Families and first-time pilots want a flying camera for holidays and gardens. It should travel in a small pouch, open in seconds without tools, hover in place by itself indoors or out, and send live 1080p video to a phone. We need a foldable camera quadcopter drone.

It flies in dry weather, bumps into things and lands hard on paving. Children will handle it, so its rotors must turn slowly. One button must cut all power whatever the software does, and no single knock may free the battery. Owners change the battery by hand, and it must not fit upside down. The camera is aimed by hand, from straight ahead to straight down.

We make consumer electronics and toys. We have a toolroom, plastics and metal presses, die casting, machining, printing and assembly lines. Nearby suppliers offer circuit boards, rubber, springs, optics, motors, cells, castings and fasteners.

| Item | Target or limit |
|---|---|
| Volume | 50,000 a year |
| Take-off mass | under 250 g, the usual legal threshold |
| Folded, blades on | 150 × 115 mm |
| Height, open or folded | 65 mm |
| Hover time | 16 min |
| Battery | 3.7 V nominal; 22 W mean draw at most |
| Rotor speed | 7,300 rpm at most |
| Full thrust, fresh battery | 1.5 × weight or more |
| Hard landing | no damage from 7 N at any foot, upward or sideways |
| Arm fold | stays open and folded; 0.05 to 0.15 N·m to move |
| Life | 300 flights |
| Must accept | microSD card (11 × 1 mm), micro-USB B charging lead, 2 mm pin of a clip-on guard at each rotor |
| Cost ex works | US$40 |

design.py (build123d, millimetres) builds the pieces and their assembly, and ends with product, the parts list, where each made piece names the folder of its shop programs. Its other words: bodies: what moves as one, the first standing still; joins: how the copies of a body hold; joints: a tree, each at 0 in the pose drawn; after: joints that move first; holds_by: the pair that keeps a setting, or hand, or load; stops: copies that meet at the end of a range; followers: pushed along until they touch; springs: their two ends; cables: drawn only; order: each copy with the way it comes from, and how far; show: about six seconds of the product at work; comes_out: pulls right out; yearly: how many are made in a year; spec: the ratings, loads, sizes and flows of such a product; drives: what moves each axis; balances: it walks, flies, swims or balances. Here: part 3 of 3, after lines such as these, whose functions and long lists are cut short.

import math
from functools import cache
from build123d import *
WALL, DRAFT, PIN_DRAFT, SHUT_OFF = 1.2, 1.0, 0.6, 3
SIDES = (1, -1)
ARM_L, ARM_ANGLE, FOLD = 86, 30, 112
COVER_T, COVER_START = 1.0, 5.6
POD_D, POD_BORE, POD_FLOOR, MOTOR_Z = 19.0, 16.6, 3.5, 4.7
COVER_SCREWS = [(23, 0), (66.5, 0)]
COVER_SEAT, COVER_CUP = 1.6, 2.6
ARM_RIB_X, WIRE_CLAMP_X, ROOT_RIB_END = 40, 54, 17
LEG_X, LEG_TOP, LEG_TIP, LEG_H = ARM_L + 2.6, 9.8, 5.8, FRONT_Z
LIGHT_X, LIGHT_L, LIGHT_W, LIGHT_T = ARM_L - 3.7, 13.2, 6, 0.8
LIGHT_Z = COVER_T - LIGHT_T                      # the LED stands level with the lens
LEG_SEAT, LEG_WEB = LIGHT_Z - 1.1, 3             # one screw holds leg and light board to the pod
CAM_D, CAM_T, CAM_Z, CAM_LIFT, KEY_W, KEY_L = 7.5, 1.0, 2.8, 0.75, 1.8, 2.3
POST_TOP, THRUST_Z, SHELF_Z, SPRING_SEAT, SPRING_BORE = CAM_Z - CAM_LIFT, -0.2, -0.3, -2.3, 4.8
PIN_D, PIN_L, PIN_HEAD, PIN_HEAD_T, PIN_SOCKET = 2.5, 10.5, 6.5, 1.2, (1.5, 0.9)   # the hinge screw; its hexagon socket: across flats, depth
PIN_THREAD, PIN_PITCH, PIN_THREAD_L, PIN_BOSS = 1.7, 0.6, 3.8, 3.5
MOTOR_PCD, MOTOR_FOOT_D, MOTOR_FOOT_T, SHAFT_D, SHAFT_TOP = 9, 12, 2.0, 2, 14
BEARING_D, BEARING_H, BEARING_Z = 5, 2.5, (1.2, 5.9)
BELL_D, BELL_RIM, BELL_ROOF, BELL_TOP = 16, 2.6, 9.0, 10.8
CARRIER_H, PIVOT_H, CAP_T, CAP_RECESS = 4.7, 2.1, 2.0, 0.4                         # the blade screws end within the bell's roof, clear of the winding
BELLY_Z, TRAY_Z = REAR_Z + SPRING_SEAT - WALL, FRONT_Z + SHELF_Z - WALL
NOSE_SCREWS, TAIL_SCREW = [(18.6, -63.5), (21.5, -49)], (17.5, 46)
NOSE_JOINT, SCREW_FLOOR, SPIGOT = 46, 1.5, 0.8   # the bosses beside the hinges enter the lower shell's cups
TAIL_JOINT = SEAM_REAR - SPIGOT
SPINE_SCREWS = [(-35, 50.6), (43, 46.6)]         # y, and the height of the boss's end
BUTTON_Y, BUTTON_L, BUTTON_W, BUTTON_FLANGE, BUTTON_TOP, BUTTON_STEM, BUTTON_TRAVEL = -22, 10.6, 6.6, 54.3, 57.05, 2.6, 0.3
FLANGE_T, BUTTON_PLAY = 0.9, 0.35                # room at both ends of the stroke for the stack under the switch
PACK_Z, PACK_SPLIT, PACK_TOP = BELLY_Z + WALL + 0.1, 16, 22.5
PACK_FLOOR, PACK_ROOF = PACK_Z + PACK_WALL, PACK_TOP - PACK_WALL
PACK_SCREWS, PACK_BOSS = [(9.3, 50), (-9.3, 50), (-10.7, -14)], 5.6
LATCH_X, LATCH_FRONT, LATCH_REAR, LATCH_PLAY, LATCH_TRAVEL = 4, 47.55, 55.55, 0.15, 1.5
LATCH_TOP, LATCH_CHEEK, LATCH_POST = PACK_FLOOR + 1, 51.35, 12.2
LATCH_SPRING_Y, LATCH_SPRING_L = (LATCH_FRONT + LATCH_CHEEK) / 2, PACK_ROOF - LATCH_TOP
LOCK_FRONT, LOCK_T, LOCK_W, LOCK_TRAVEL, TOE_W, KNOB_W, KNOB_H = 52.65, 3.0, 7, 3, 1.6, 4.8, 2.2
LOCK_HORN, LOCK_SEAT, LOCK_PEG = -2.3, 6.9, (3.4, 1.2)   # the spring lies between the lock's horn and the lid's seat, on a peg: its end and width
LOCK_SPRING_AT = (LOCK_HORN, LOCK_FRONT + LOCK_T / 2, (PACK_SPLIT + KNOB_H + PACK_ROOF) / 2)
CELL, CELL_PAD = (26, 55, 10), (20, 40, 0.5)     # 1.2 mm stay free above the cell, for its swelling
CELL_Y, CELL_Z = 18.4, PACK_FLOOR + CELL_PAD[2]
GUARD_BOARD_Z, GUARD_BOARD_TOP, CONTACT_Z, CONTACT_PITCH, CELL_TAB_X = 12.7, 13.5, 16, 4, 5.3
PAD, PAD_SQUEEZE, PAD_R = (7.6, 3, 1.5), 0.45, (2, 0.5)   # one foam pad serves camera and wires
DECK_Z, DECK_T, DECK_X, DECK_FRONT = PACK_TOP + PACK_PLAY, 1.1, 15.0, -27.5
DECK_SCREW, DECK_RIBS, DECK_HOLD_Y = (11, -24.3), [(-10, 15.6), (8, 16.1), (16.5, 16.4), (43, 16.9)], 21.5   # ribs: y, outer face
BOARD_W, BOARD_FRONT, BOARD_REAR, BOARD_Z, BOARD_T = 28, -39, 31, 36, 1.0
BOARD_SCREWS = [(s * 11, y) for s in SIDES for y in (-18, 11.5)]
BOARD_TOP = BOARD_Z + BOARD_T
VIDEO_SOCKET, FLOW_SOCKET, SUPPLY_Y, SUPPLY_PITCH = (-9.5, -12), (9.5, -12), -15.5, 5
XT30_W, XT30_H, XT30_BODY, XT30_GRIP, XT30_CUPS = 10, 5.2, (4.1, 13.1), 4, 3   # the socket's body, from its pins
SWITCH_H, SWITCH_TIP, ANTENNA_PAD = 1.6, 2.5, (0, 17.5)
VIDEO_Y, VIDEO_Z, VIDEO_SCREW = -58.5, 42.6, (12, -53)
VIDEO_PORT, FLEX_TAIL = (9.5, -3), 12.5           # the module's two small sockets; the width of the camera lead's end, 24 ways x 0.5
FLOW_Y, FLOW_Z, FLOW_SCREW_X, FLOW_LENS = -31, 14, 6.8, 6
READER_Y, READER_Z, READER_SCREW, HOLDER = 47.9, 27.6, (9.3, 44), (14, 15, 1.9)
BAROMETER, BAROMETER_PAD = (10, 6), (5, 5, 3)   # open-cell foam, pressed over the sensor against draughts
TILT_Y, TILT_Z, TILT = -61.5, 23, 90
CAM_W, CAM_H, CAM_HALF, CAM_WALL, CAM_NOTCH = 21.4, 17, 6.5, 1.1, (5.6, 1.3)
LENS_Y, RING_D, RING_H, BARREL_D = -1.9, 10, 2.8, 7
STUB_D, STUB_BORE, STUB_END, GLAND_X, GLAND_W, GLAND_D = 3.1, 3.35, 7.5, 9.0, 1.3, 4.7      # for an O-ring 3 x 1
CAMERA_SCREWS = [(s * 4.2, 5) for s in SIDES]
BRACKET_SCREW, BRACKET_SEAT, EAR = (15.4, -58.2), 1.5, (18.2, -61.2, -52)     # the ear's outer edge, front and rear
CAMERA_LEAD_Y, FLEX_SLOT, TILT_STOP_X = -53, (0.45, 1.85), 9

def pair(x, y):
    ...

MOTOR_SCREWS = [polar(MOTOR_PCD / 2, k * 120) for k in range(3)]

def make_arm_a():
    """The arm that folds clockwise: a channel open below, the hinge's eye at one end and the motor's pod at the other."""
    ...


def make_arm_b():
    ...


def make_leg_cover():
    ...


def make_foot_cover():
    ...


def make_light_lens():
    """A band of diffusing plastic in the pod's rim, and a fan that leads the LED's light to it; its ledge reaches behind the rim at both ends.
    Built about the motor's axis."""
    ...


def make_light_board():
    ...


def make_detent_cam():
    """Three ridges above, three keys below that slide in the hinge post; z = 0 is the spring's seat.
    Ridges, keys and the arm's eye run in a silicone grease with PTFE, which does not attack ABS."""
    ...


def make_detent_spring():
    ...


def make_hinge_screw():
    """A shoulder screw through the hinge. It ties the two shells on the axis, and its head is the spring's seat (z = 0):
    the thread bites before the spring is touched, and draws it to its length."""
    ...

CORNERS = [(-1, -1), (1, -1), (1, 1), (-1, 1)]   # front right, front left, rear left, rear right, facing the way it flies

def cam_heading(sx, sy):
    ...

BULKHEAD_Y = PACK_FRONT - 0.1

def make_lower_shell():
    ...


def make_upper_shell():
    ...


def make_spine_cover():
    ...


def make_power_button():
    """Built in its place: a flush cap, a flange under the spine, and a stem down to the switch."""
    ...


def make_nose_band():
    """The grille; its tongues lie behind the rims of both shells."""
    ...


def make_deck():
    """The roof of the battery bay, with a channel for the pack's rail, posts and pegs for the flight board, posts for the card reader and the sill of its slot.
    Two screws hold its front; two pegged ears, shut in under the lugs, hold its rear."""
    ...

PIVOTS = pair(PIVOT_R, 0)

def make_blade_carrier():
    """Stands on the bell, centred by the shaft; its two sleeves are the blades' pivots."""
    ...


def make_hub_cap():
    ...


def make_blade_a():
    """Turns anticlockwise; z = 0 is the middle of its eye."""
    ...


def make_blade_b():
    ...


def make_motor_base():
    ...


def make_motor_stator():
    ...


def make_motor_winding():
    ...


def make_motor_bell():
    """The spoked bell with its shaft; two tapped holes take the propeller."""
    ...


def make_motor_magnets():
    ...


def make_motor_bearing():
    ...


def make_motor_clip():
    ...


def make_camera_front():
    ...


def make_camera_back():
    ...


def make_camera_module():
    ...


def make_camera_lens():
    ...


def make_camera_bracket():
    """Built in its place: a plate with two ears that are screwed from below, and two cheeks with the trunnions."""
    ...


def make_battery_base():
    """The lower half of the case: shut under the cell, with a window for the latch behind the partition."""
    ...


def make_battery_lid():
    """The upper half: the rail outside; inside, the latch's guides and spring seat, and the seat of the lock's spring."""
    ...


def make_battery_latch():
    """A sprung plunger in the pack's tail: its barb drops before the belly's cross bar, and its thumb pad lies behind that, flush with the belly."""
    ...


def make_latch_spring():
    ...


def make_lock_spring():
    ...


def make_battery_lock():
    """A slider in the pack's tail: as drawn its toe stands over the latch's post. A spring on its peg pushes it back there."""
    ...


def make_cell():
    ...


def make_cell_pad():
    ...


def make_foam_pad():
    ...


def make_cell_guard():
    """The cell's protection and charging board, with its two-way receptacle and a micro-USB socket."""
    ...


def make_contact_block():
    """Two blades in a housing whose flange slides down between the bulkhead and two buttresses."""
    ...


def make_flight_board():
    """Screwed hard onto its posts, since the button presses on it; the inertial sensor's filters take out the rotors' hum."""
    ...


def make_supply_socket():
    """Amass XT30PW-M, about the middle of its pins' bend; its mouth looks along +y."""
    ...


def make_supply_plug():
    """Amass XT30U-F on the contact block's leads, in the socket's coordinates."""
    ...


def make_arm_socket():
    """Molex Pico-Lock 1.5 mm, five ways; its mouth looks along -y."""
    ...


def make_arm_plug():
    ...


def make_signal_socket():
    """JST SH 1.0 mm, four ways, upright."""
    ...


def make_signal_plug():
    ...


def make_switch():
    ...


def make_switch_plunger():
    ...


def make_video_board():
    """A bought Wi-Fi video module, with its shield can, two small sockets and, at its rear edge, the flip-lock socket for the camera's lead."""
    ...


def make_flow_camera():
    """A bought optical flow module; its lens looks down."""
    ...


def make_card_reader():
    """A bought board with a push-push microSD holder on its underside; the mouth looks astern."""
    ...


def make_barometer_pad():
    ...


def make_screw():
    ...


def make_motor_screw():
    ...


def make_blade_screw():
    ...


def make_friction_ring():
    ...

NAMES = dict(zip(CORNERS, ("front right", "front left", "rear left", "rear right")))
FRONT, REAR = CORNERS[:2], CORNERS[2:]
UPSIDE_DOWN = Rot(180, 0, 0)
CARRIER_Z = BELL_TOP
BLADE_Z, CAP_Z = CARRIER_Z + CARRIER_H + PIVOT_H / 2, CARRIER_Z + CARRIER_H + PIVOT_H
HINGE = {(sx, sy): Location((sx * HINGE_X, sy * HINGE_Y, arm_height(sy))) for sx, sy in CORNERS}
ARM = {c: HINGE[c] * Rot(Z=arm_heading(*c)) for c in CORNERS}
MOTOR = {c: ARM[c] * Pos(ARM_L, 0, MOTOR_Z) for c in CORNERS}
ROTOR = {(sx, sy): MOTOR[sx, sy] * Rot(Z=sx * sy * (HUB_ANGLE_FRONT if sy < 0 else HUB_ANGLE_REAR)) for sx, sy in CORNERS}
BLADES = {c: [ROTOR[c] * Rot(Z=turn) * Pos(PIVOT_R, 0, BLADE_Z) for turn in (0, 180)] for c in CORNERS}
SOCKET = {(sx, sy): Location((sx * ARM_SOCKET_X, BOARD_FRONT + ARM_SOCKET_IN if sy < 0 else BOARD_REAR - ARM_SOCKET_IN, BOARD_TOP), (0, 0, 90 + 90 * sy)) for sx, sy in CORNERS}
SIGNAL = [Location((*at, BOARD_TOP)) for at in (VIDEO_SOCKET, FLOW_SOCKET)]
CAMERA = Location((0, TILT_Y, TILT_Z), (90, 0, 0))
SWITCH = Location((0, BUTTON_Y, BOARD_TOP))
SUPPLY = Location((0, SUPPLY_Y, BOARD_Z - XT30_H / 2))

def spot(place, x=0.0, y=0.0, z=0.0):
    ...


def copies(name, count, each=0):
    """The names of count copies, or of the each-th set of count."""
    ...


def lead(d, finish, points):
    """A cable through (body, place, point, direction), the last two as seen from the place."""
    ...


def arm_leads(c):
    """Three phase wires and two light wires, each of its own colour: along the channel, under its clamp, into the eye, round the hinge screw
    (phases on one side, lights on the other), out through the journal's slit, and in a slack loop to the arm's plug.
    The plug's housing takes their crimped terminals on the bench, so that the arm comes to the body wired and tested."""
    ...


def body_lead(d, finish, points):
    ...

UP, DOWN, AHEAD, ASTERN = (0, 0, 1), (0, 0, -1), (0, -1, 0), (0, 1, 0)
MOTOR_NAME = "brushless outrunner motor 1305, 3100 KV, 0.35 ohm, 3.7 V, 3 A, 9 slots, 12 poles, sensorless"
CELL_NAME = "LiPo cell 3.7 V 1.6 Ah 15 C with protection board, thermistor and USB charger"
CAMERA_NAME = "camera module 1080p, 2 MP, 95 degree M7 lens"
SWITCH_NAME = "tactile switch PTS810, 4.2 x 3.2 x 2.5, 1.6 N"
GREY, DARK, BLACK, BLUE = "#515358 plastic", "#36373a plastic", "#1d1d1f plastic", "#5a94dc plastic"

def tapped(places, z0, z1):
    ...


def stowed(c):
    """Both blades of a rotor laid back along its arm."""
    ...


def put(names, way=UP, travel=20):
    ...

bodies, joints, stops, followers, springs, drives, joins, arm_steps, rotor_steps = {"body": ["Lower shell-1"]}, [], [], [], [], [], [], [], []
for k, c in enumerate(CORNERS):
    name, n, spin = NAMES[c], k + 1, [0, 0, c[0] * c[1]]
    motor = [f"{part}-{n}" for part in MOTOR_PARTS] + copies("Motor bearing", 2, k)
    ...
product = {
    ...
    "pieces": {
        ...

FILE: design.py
        "Red light board": {"folder": "red_light_board", "material": "FR4", "finish": "green"},
        "Motor base": {"bought": MOTOR_NAME, "material": "aluminium", "finish": "black anodised aluminium", "grams": 0.6, "threads": tapped(MOTOR_SCREWS, 0, MOTOR_FOOT_T)},
        "Motor stator": {"bought": MOTOR_NAME, "material": "electrical steel", "finish": "steel", "grams": 2.1},
        "Motor winding": {"bought": MOTOR_NAME, "material": "copper", "finish": "copper", "grams": 1.7},
        "Motor bell": {"bought": MOTOR_NAME, "material": "steel", "finish": "black paint", "grams": 2.6, "threads": tapped(PIVOTS, BELL_TOP, BELL_ROOF)},
        "Motor magnets": {"bought": MOTOR_NAME, "material": "NdFeB magnet", "finish": "nickel", "grams": 1.1},
        "Motor bearing": {"bought": MOTOR_NAME, "material": "steel", "finish": "steel", "grams": 0.2},   # MR52ZZ, 2 x 5 x 2.5
        "Motor clip": {"bought": MOTOR_NAME, "material": "steel", "finish": "blackened steel", "grams": 0.03},
        "Camera module": {"bought": CAMERA_NAME, "material": "plastic", "finish": BLACK, "grams": 1.2},
        "Camera lens": {"bought": CAMERA_NAME, "material": "glass", "finish": "#3a4652 glass", "grams": 0.1},
        "Video board": {"bought": "Wi-Fi video transmitter module 1080p, 3.7 V 1.2 W", "material": "FR4", "finish": "#1d4f91 plastic", "grams": 3.5},
        "Card reader": {"bought": "microSD push-push holder on its board, 3.3 V", "material": "FR4", "finish": "#1d4f91 plastic", "grams": 1},
        "Flow camera": {"bought": "optical flow camera module, 3.7 V 0.1 W", "material": "FR4", "finish": BLACK, "grams": 1},
        "Cell": {"bought": CELL_NAME, "material": "aluminium", "finish": "aluminium", "grams": 29},   # in a pouch of laminated foil
        "Cell protection board": {"bought": CELL_NAME, "material": "FR4", "finish": "#1f6b3a plastic", "grams": 1.8},
        "Contact block": {"bought": "battery blade connector, 2 ways, 4 mm pitch, 15 A", "material": "brass", "finish": BLACK, "grams": 0.7},
        "Arm socket": {"bought": "socket Molex Pico-Lock 504050-0591, 5 ways, 3 A", "material": "plastic", "finish": BLACK, "grams": 0.2},
        "Arm plug": {"bought": "plug Molex Pico-Lock 504051-0501, 5 ways, 3 A", "material": "plastic", "finish": BLACK, "grams": 0.15},
        "Signal socket": {"bought": "socket JST BM04B-SRSS-TB, 4 ways, 1 A", "material": "plastic", "finish": "white plastic", "grams": 0.1},
        "Signal plug": {"bought": "plug JST SHR-04V-S, 4 ways, 1 A", "material": "plastic", "finish": "white plastic", "grams": 0.08},
        "Switch": {"bought": SWITCH_NAME, "material": "plastic", "finish": "steel", "grams": 0.05},
        "Switch plunger": {"bought": SWITCH_NAME, "material": "plastic", "finish": BLACK, "grams": 0.01},
        "Supply socket": {"bought": "socket Amass XT30PW-M, 2 ways, 15 A", "material": "plastic", "finish": "yellow plastic", "grams": 0.9},
        "Supply plug": {"bought": "plug Amass XT30U-F, 2 ways, 15 A", "material": "plastic", "finish": "yellow plastic", "grams": 0.7},
        "Hinge screw": {"bought": "shoulder screw for plastics, thread-forming 1.7, shoulder 2.5 x 10.5, low head", "material": "steel", "finish": "zinc steel", "grams": 0.75,
                        "threads": [{"male": True, "d": PIN_THREAD, "pitch": -PIN_PITCH, "from": [0, 0, -PIN_L], "to": [0, 0, -PIN_L - PIN_THREAD_L]}]},
        "Friction ring": {"bought": "ORING 3x1"},
        "Motor screw, nylon patch": {"bought": "ISO7045 M1.6x3"},
        "Blade screw, thread lock": {"bought": "ISO7045 M1.6x10", "finish": "nickel"},
        **{f"{use} screw": {"bought": "TAPPING 1.7x5"} for use in ("Shell", "Spine", "Cover", "Leg", "Battery", "Reader", "Deck", "Board", "Video", "Flow", "Bracket", "Camera")},
    },

    "bodies": {
        **bodies,
        "camera": ["Camera front-1", "Camera back-1", "Camera module-1", "Camera lens-1", "Camera pad-1", *copies("Camera screw", 2)],
        "battery": ["Battery base-1", "Battery lid-1", "Cell-1", "Cell protection board-1", "Cell pad-1", "Latch spring-1", "Lock spring-1", *copies("Battery screw", 3)],
        "latch": ["Battery latch-1"],
        "lock": ["Battery lock-1"],
        "button": ["Power button-1", "Switch plunger-1"],   # the button only rests on the plunger, which doesn't follow it up through its play
    },
    "joins": joins + [
        ["Cell pad-1", "Battery base-1", "glue"], ["Cell-1", "Cell pad-1", "glue"],
        ["Camera pad-1", "Camera module-1", "glue"], ["Barometer pad-1", "Flight board-1", "glue"],
        ["Supply socket-1", "Flight board-1", "solder"], ["Supply plug-1", "Supply socket-1", "press"],
        ["Switch-1", "Flight board-1", "solder"], ["Power button-1", "Switch plunger-1", "rests"],
        *([f"Signal socket-{n}", "Flight board-1", "solder"] for n in (1, 2)), *([f"Signal plug-{n}", f"Signal socket-{n}", "press"] for n in (1, 2)),
    ],
    "joints": joints + [
        {"name": "camera tilt", "type": "hinge", "on": "body", "moves": "camera", "at": spot(CAMERA), "axis": [1, 0, 0], "range": [0, TILT], "holds_by": ["Friction ring-1", "Camera front-1"]},
        {"name": "battery slide", "type": "slide", "on": "body", "moves": "battery", "at": [0, 0, PACK_SPLIT], "axis": [0, 1, 0], "range": [0, 78], "comes_out": True,
         "after": {"battery lock": LOCK_TRAVEL, "battery latch": LATCH_TRAVEL}},
        {"name": "battery latch", "type": "slide", "on": "battery", "moves": "latch", "at": [0, LATCH_SPRING_Y, LATCH_TOP], "axis": [0, 0, 1], "range": [0, LATCH_TRAVEL], "after": {"battery lock": LOCK_TRAVEL}},
        {"name": "battery lock", "type": "slide", "on": "battery", "moves": "lock", "at": [0, LOCK_FRONT + LOCK_T / 2, PACK_SPLIT], "axis": [1, 0, 0], "range": [0, LOCK_TRAVEL]},
        {"name": "power button", "type": "slide", "on": "body", "moves": "button", "at": spot(SWITCH), "axis": [0, 0, -1], "range": [-BUTTON_PLAY, BUTTON_TRAVEL], "holds_by": ["Switch-1", "Switch plunger-1"]},
    ],
    "stops": stops + [
        *({"joint": "camera tilt", "at": at, "between": ["Camera back-1", "Lower shell-1"]} for at in (0, TILT)),
        {"joint": "battery slide", "at": 0, "between": ["Battery base-1", "Lower shell-1"]},
        *({"joint": "battery lock", "at": at, "between": ["Battery lock-1", "Battery lid-1"]} for at in (0, LOCK_TRAVEL)),
        *({"joint": "battery latch", "at": at, "between": ["Battery latch-1", half]} for at, half in ((0, "Battery base-1"), (LATCH_TRAVEL, "Battery lid-1"))),
        {"joint": "power button", "at": -BUTTON_PLAY, "between": ["Power button-1", "Spine cover-1"]},
        {"joint": "power button", "at": BUTTON_TRAVEL, "between": ["Switch plunger-1", "Switch-1"]},
    ],
    "followers": followers,
    "springs": springs + [{"copy": "Latch spring-1", "from": ["battery", [0, LATCH_SPRING_Y, PACK_ROOF]], "to": ["latch", [0, LATCH_SPRING_Y, LATCH_TOP]]},
                          {"copy": "Lock spring-1", "from": ["battery", [LOCK_SEAT, *LOCK_SPRING_AT[1:]]], "to": ["lock", list(LOCK_SPRING_AT)]}],
    "drives": drives,
    "balances": True,
    # Rails: VIN, 3.7 V from the cell through the contact block (15 A), two 18 AWG leads and the XT30 plug (15 A), 5 A hovering and 12.5 A at most;
    #   VBAT, VIN behind the main switch and a 1 milliohm shunt; VAUX, VBAT behind a 0.75 A resettable fuse, 0.4 A for the video board and the flow camera;
    #   2.8 V from the regulator, 0.1 A for processors, sensors and radio, which holds down to 2.95 V on VBAT.
    # Each motor: 1.6 A hovering and 2.9 A at full throttle on a full cell (2.4 A rms a phase), from its own processor and bridge of six MOSFETs on VBAT,
    #   through ways 1, 3 and 5 of its arm's plug (3 A) and three 24 AWG wires; no brake or encoder. A bridge stops when its back-EMF fails,
    #   and the flight processor, which reads the shunt, throttles all four back above 12.5 A.
    # Lights: VBAT and a low-side switch, each behind a 0.1 A resettable fuse on the flight board, through ways 2 and 4 and two 32 AWG wires an arm.
    # Video board and flow camera: VAUX, ground and a serial pair, by a four-core lead each. Camera and card reader: a lead each to the video board, which feeds them.
    # The power button toggles a latch (7 microamps) that drives the main switch: it cuts motors, processors, lights and cameras, whatever the firmware does.
    "cables": [
        *(wire for c in CORNERS for wire in arm_leads(c)),
        *(body_lead(1.8, finish, [((s * CONTACT_PITCH / 2, BULKHEAD_Y - 5, CONTACT_Z + 1.5), UP), ((s * CONTACT_PITCH / 2, BULKHEAD_Y - 5, DECK_Z - 0.5), UP), ((s * 5, SUPPLY_Y, DECK_Z + 4.8), ASTERN),
                                  ((s * 7.5, 7, DECK_Z + 4.8), ASTERN), ((s * 5.5, 13, BOARD_Z - 5.5), (-0.6 * s, 0, 0.8)), (spot(SUPPLY, s * SUPPLY_PITCH / 2, XT30_BODY[1] + XT30_GRIP + XT30_CUPS), AHEAD)])
          for s, finish in zip(SIDES, ("red rubber", "black rubber"))),
        *(lead(1.2, finish, [("battery", Location(), (x, CELL_Y - CELL[1] / 2, CELL_Z + 8), AHEAD), ("battery", Location(), (x, -12.2, GUARD_BOARD_TOP), DOWN)])
          for (x, _), finish in zip(pair(CELL_TAB_X, 0), ("red rubber", "black rubber"))),
        body_lead(1.1, "white rubber", [(spot(SIGNAL[0], 0, 0.5, 5.6), UP), ((-9, -17, 48), AHEAD), ((-VIDEO_PORT[0], -50, 50.5), AHEAD), ((-VIDEO_PORT[0], VIDEO_Y + VIDEO_PORT[1], VIDEO_Z + 4), DOWN)]),
        body_lead(1.1, "white rubber", [(spot(SIGNAL[1], 0, 0.5, 5.6), UP), ((9, -17, 48), AHEAD), ((1, -36, 45.5), (-0.3, -1, -0.4)), ((0, -42.5, BOARD_Z), DOWN), ((0, FLOW_Y - 2.5, FLOW_Z + 3), DOWN)]),
        lead(0.3, "black rubber", [("camera", CAMERA, (0, sum(FLEX_SLOT) / 2, z), DOWN) for z in (0, -CAM_HALF)] + [("body", Location(), *p) for p in [
            ((0, CAMERA_LEAD_Y + 1.5, TILT_Z + CAM_HALF), UP), ((0, CAMERA_LEAD_Y, TRAY_Z - 1), UP), ((0, CAMERA_LEAD_Y, TRAY_Z + WALL), UP),
            ((0, VIDEO_Y + 10, VIDEO_Z - 1.5), ASTERN), ((0, VIDEO_Y + 12.5, VIDEO_Z + 0.3), UP), ((0, VIDEO_Y + 9.7, VIDEO_Z + 2), AHEAD)]]),
        body_lead(1.1, "black rubber", [((0, READER_Y - 2.5, READER_Z + 4), UP), ((-3, BOARD_REAR + 3, 41.5), AHEAD), ((-3, -34, 43.5), AHEAD), ((3, -48, 50), (0.5, -1, 0.1)), ((VIDEO_PORT[0], VIDEO_Y + VIDEO_PORT[1], VIDEO_Z + 4), DOWN)]),
        # the two antennas: quarter waves of wire, 31 mm long, whose far ends are free
        body_lead(0.6, "grey rubber", [((*ANTENNA_PAD, BOARD_TOP), UP), ((0, BOARD_REAR - 6, 43), ASTERN), ((0, BOARD_REAR + 14, 41), ASTERN)]),
        body_lead(0.6, "grey rubber", [((-13, VIDEO_Y - 7, VIDEO_Z + 1), UP), ((-9, VIDEO_Y - 8, 48), (1, 0, 0)), ((14.5, VIDEO_Y - 8, 48), (1, 0, 0))]),
    ],
    "order": [
        *arm_steps,
        {"group": "camera front", "steps": [{"put": ["Camera front-1"]}, put(["Camera module-1", "Camera lens-1"], ASTERN), put("Camera pad-1", ASTERN)]},
        {"group": "camera", "steps": [{"put": ["Camera bracket-1"]}, put("Friction ring-1", (-1, 0, 0), 5), put("Friction ring-2", (1, 0, 0), 5), put("@camera front", AHEAD),
                                      put("Camera back-1", ASTERN), put(copies("Camera screw", 2), ASTERN)]},
        {"group": "flight board", "steps": [{"put": ["Flight board-1"]}, put(copies("Arm socket", 4) + copies("Signal socket", 2)), put(["Switch-1", "Switch plunger-1"]), put("Barometer pad-1"),
                                            put("Supply socket-1", DOWN), {"put": ["Supply plug-1"], "path": [[0, 7, 0], [0, 0, -15]]}]},   # the leads reach out of the hull
        {"group": "deck", "steps": [{"put": ["Deck-1"]}, put("Card reader-1"), put(copies("Reader screw", 2))]},
        {"group": "top", "steps": [{"put": ["Upper shell-1"]}, put("Power button-1", UP, 25), put("Spine cover-1"), put(copies("Spine screw", 2), DOWN, 40)]},
        {"group": "battery lock", "steps": [{"put": ["Battery lock-1"]}, put("Lock spring-1", (1, 0, 0))]},
        {"group": "battery lid", "steps": [{"put": ["Battery lid-1"]}, put("@battery lock", DOWN)]},
        {"group": "battery", "steps": [{"put": ["Battery base-1"]}, put("Cell pad-1"), put(["Cell-1", "Cell protection board-1"]), put("Battery latch-1"), put("Latch spring-1"),
                                       put("@battery lid"), put(copies("Battery screw", 3), DOWN)]},
        {"put": ["Lower shell-1"]},
        put("@camera", DOWN, 35), put(copies("Bracket screw", 2), DOWN, 35),
        put("Flow camera-1", UP, 45), put(copies("Flow screw", 2), UP, 45),
        put("Contact block-1", UP, 40), put("@deck", UP, 35), put(copies("Deck screw", 2), UP, 35),
        put("Video board-1"), put(copies("Video screw", 2)), put("@flight board", UP, 25), put(copies("Board screw", 4)),
        put(copies("Detent cam", 4), UP, 45), *(put(f"@{NAMES[c]} arm", UP, 50) for c in CORNERS),   # cams and eyes go in greased
        *({"put": copies("Arm plug", 2, k), "path": [[0, way * 5, 0], [0, 0, 20]]} for k, way in enumerate((-1, 1))), put(copies("Signal plug", 2)),
        put("Nose band-1"), put("@top", UP, 45), put(copies("Shell screw", 6), DOWN, 45),
        put(copies("Detent spring", 4), DOWN, 45), put(copies("Hinge screw", 4), DOWN, 45),   # the body is shut before any spring goes in
        *rotor_steps,
        put("@battery", ASTERN, 80),   # unlocked, the barb rides over the belly's cross bar
    ],
    "show": [
        {"light": True, "seconds": 0.4},
        {"move": {"camera tilt": 60}, "seconds": 0.5},
        {"move": {f"{NAMES[c]} rotor": 1800 for c in CORNERS}, "seconds": 2.4, "steady": True},
        {"move": {"camera tilt": 0, **{j: v for c in CORNERS for j, v in stowed(c).items()}}, "seconds": 0.8},
        {"move": {f"{NAMES[c]} fold": FOLD for c in REAR}, "seconds": 1},
        {"move": {f"{NAMES[c]} fold": FOLD for c in FRONT}, "seconds": 1},
    ],
    # Hovering takes 18 W of the 22 W that the cell can give for 16 minutes.
    "spec": {"grams": 170, "size": [None, None, 65], "volts": 3.7, "watts": 22, "run_hours": 0.267, "rpm": 7300,
             "loads": [{"on": "Leg cover-1", "newtons": 7, "way": list(way), "at": spot(ARM[FRONT[0]], LEG_X, 0, -LEG_H)} for way in (UP, (1, 0, 0))]},
}

if __name__ == "__main__":
    HERE, screw = Location(), make_screw()
    assembly = Compound(children=[
        HERE * make_lower_shell(),  # Lower shell-1
        HERE * make_upper_shell(),  # Upper shell-1
        HERE * make_spine_cover(),  # Spine cover-1
        HERE * make_nose_band(),  # Nose band-1
        HERE * make_power_button(),  # Power button-1
        HERE * make_deck(),  # Deck-1
        *[ARM[c] * make_arm_a() for c in CORNERS[::2]],  # Arm A
        *[ARM[c] * make_arm_b() for c in CORNERS[1::2]],  # Arm B
        *[ARM[c] * make_leg_cover() for c in FRONT],  # Leg cover
        *[ARM[c] * make_foot_cover() for c in REAR],  # Foot cover
        *[ARM[c] * Pos(ARM_L, 0) * make_light_lens() for c in CORNERS],  # Light lens
        *[ARM[c] * Pos(LIGHT_X, 0, LIGHT_Z) * make_light_board() for c in FRONT],  # Green light board
        *[ARM[c] * Pos(LIGHT_X, 0, LIGHT_Z) * make_light_board() for c in REAR],  # Red light board
        *[HINGE[c] * Pos(Z=CAM_Z) * Rot(Z=cam_heading(*c)) * make_detent_cam() for c in CORNERS],  # Detent cam
        *[HINGE[c] * Pos(Z=SPRING_SEAT) * make_detent_spring() for c in CORNERS],  # Detent spring
        *[HINGE[c] * Pos(Z=SPRING_SEAT) * UPSIDE_DOWN * make_hinge_screw() for c in CORNERS],  # Hinge screw
        *[MOTOR[c] * make_motor_base() for c in CORNERS],  # Motor base
        *[MOTOR[c] * make_motor_stator() for c in CORNERS],  # Motor stator
        *[MOTOR[c] * make_motor_winding() for c in CORNERS],  # Motor winding
        *[MOTOR[c] * Pos(Z=z) * make_motor_bearing() for c in CORNERS for z in BEARING_Z],  # Motor bearing
        *[ROTOR[c] * make_motor_bell() for c in CORNERS],  # Motor bell
        *[ROTOR[c] * make_motor_magnets() for c in CORNERS],  # Motor magnets
        *[ROTOR[c] * Pos(Z=BEARING_Z[0] - 0.45) * make_motor_clip() for c in CORNERS],  # Motor clip
        *[ROTOR[c] * Pos(Z=CARRIER_Z) * make_blade_carrier() for c in CORNERS],  # Blade carrier
        *[ROTOR[c] * Pos(Z=CAP_Z) * make_hub_cap() for c in CORNERS],  # Hub cap
        *[place * make_blade_a() for place in BLADES[CORNERS[0]]],  # Front blade A
        *[place * make_blade_b() for place in BLADES[CORNERS[1]]],  # Front blade B
        *[place * make_blade_a() for place in BLADES[CORNERS[2]]],  # Rear blade A
        *[place * make_blade_b() for place in BLADES[CORNERS[3]]],  # Rear blade B
        HERE * make_camera_bracket(),  # Camera bracket-1
        CAMERA * make_camera_front(),  # Camera front-1
        CAMERA * make_camera_back(),  # Camera back-1
        CAMERA * make_camera_module(),  # Camera module-1
        CAMERA * Pos(0, LENS_Y - 0.5, -PAD[2]) * make_foam_pad(),  # Camera pad-1
        CAMERA * Pos(0, LENS_Y, CAM_HALF + RING_H - 1) * make_camera_lens(),  # Camera lens-1
        *[Location((s * GLAND_X, TILT_Y, TILT_Z), (0, 90, 0)) * make_friction_ring() for s in SIDES],  # Friction ring
        HERE * make_battery_base(),  # Battery base-1
        HERE * make_battery_lid(),  # Battery lid-1
        HERE * make_battery_latch(),  # Battery latch-1
        Location((0, LATCH_SPRING_Y, LATCH_TOP)) * make_latch_spring(),  # Latch spring-1
        HERE * make_battery_lock(),  # Battery lock-1
        Location(LOCK_SPRING_AT, (0, 90, 0)) * make_lock_spring(),  # Lock spring-1
        Location((0, CELL_Y, CELL_Z)) * make_cell(),  # Cell-1
        HERE * make_cell_guard(),  # Cell protection board-1
        Location((0, CELL_Y, PACK_FLOOR)) * make_cell_pad(),  # Cell pad-1
        HERE * make_contact_block(),  # Contact block-1
        Location((0, 0, BOARD_Z)) * make_flight_board(),  # Flight board-1
        SUPPLY * make_supply_socket(),  # Supply socket-1
        SUPPLY * make_supply_plug(),  # Supply plug-1
        *[SOCKET[c] * make_arm_socket() for c in CORNERS],  # Arm socket
        *[SOCKET[c] * make_arm_plug() for c in CORNERS],  # Arm plug
        *[place * make_signal_socket() for place in SIGNAL],  # Signal socket
        *[place * make_signal_plug() for place in SIGNAL],  # Signal plug
        SWITCH * make_switch(),  # Switch-1
        SWITCH * make_switch_plunger(),  # Switch plunger-1
        Location((0, VIDEO_Y, VIDEO_Z)) * make_video_board(),  # Video board-1
        Location((0, FLOW_Y, FLOW_Z)) * make_flow_camera(),  # Flow camera-1
        Location((0, READER_Y, READER_Z)) * make_card_reader(),  # Card reader-1
        Location((*BAROMETER, BOARD_TOP)) * make_barometer_pad(),  # Barometer pad-1
        *[ARM[c] * Pos(WIRE_CLAMP_X, 0, COVER_T) * Rot(Z=90) * make_foam_pad() for c in CORNERS],  # Wire pad
        *[MOTOR[c] * Pos(x, y, POD_FLOOR - MOTOR_Z) * UPSIDE_DOWN * make_motor_screw() for c in CORNERS for x, y in MOTOR_SCREWS],  # Motor screw, nylon patch
        *[ROTOR[c] * Pos(x, y, CAP_Z + CAP_T - CAP_RECESS) * make_blade_screw() for c in CORNERS for x, y in PIVOTS],  # Blade screw, thread lock
        *[ARM[c] * Pos(x, y, COVER_SEAT) * UPSIDE_DOWN * screw for c in CORNERS for x, y in COVER_SCREWS],  # Cover screw
        *[ARM[c] * Pos(LIGHT_X, 0, LEG_SEAT) * UPSIDE_DOWN * screw for c in CORNERS],  # Leg screw
        *[Pos(x, y, PACK_SPLIT - SCREW_FLOOR) * UPSIDE_DOWN * screw for x, y in PACK_SCREWS],  # Battery screw
        *[Pos(x, y, READER_Z + 1) * screw for x, y in pair(*READER_SCREW)],  # Reader screw
        *[Pos(x, y, z - SCREW_FLOOR) * UPSIDE_DOWN * screw for at, z in [*((p, NOSE_JOINT) for p in NOSE_SCREWS), (TAIL_SCREW, TAIL_JOINT)] for x, y in pair(*at)],  # Shell screw
        *[Pos(0, y, z - WALL) * UPSIDE_DOWN * screw for y, z in SPINE_SCREWS],  # Spine screw
        *[Pos(x, y, DECK_Z + DECK_T) * screw for x, y in pair(*DECK_SCREW)],  # Deck screw
        *[Pos(x, y, BOARD_TOP) * screw for x, y in BOARD_SCREWS],  # Board screw
        *[Pos(x, y, VIDEO_Z + 1) * screw for x, y in pair(*VIDEO_SCREW)],  # Video screw
        *[Pos(x, y, FLOW_Z + 1) * screw for x, y in pair(FLOW_SCREW_X, FLOW_Y)],  # Flow screw
        *[Pos(x, y, TRAY_Z - BRACKET_SEAT) * UPSIDE_DOWN * screw for x, y in pair(*BRACKET_SCREW)],  # Bracket screw
        *[CAMERA * Pos(x, y, -WALL) * UPSIDE_DOWN * screw for x, y in CAMERA_SCREWS],  # Camera screw
    ])
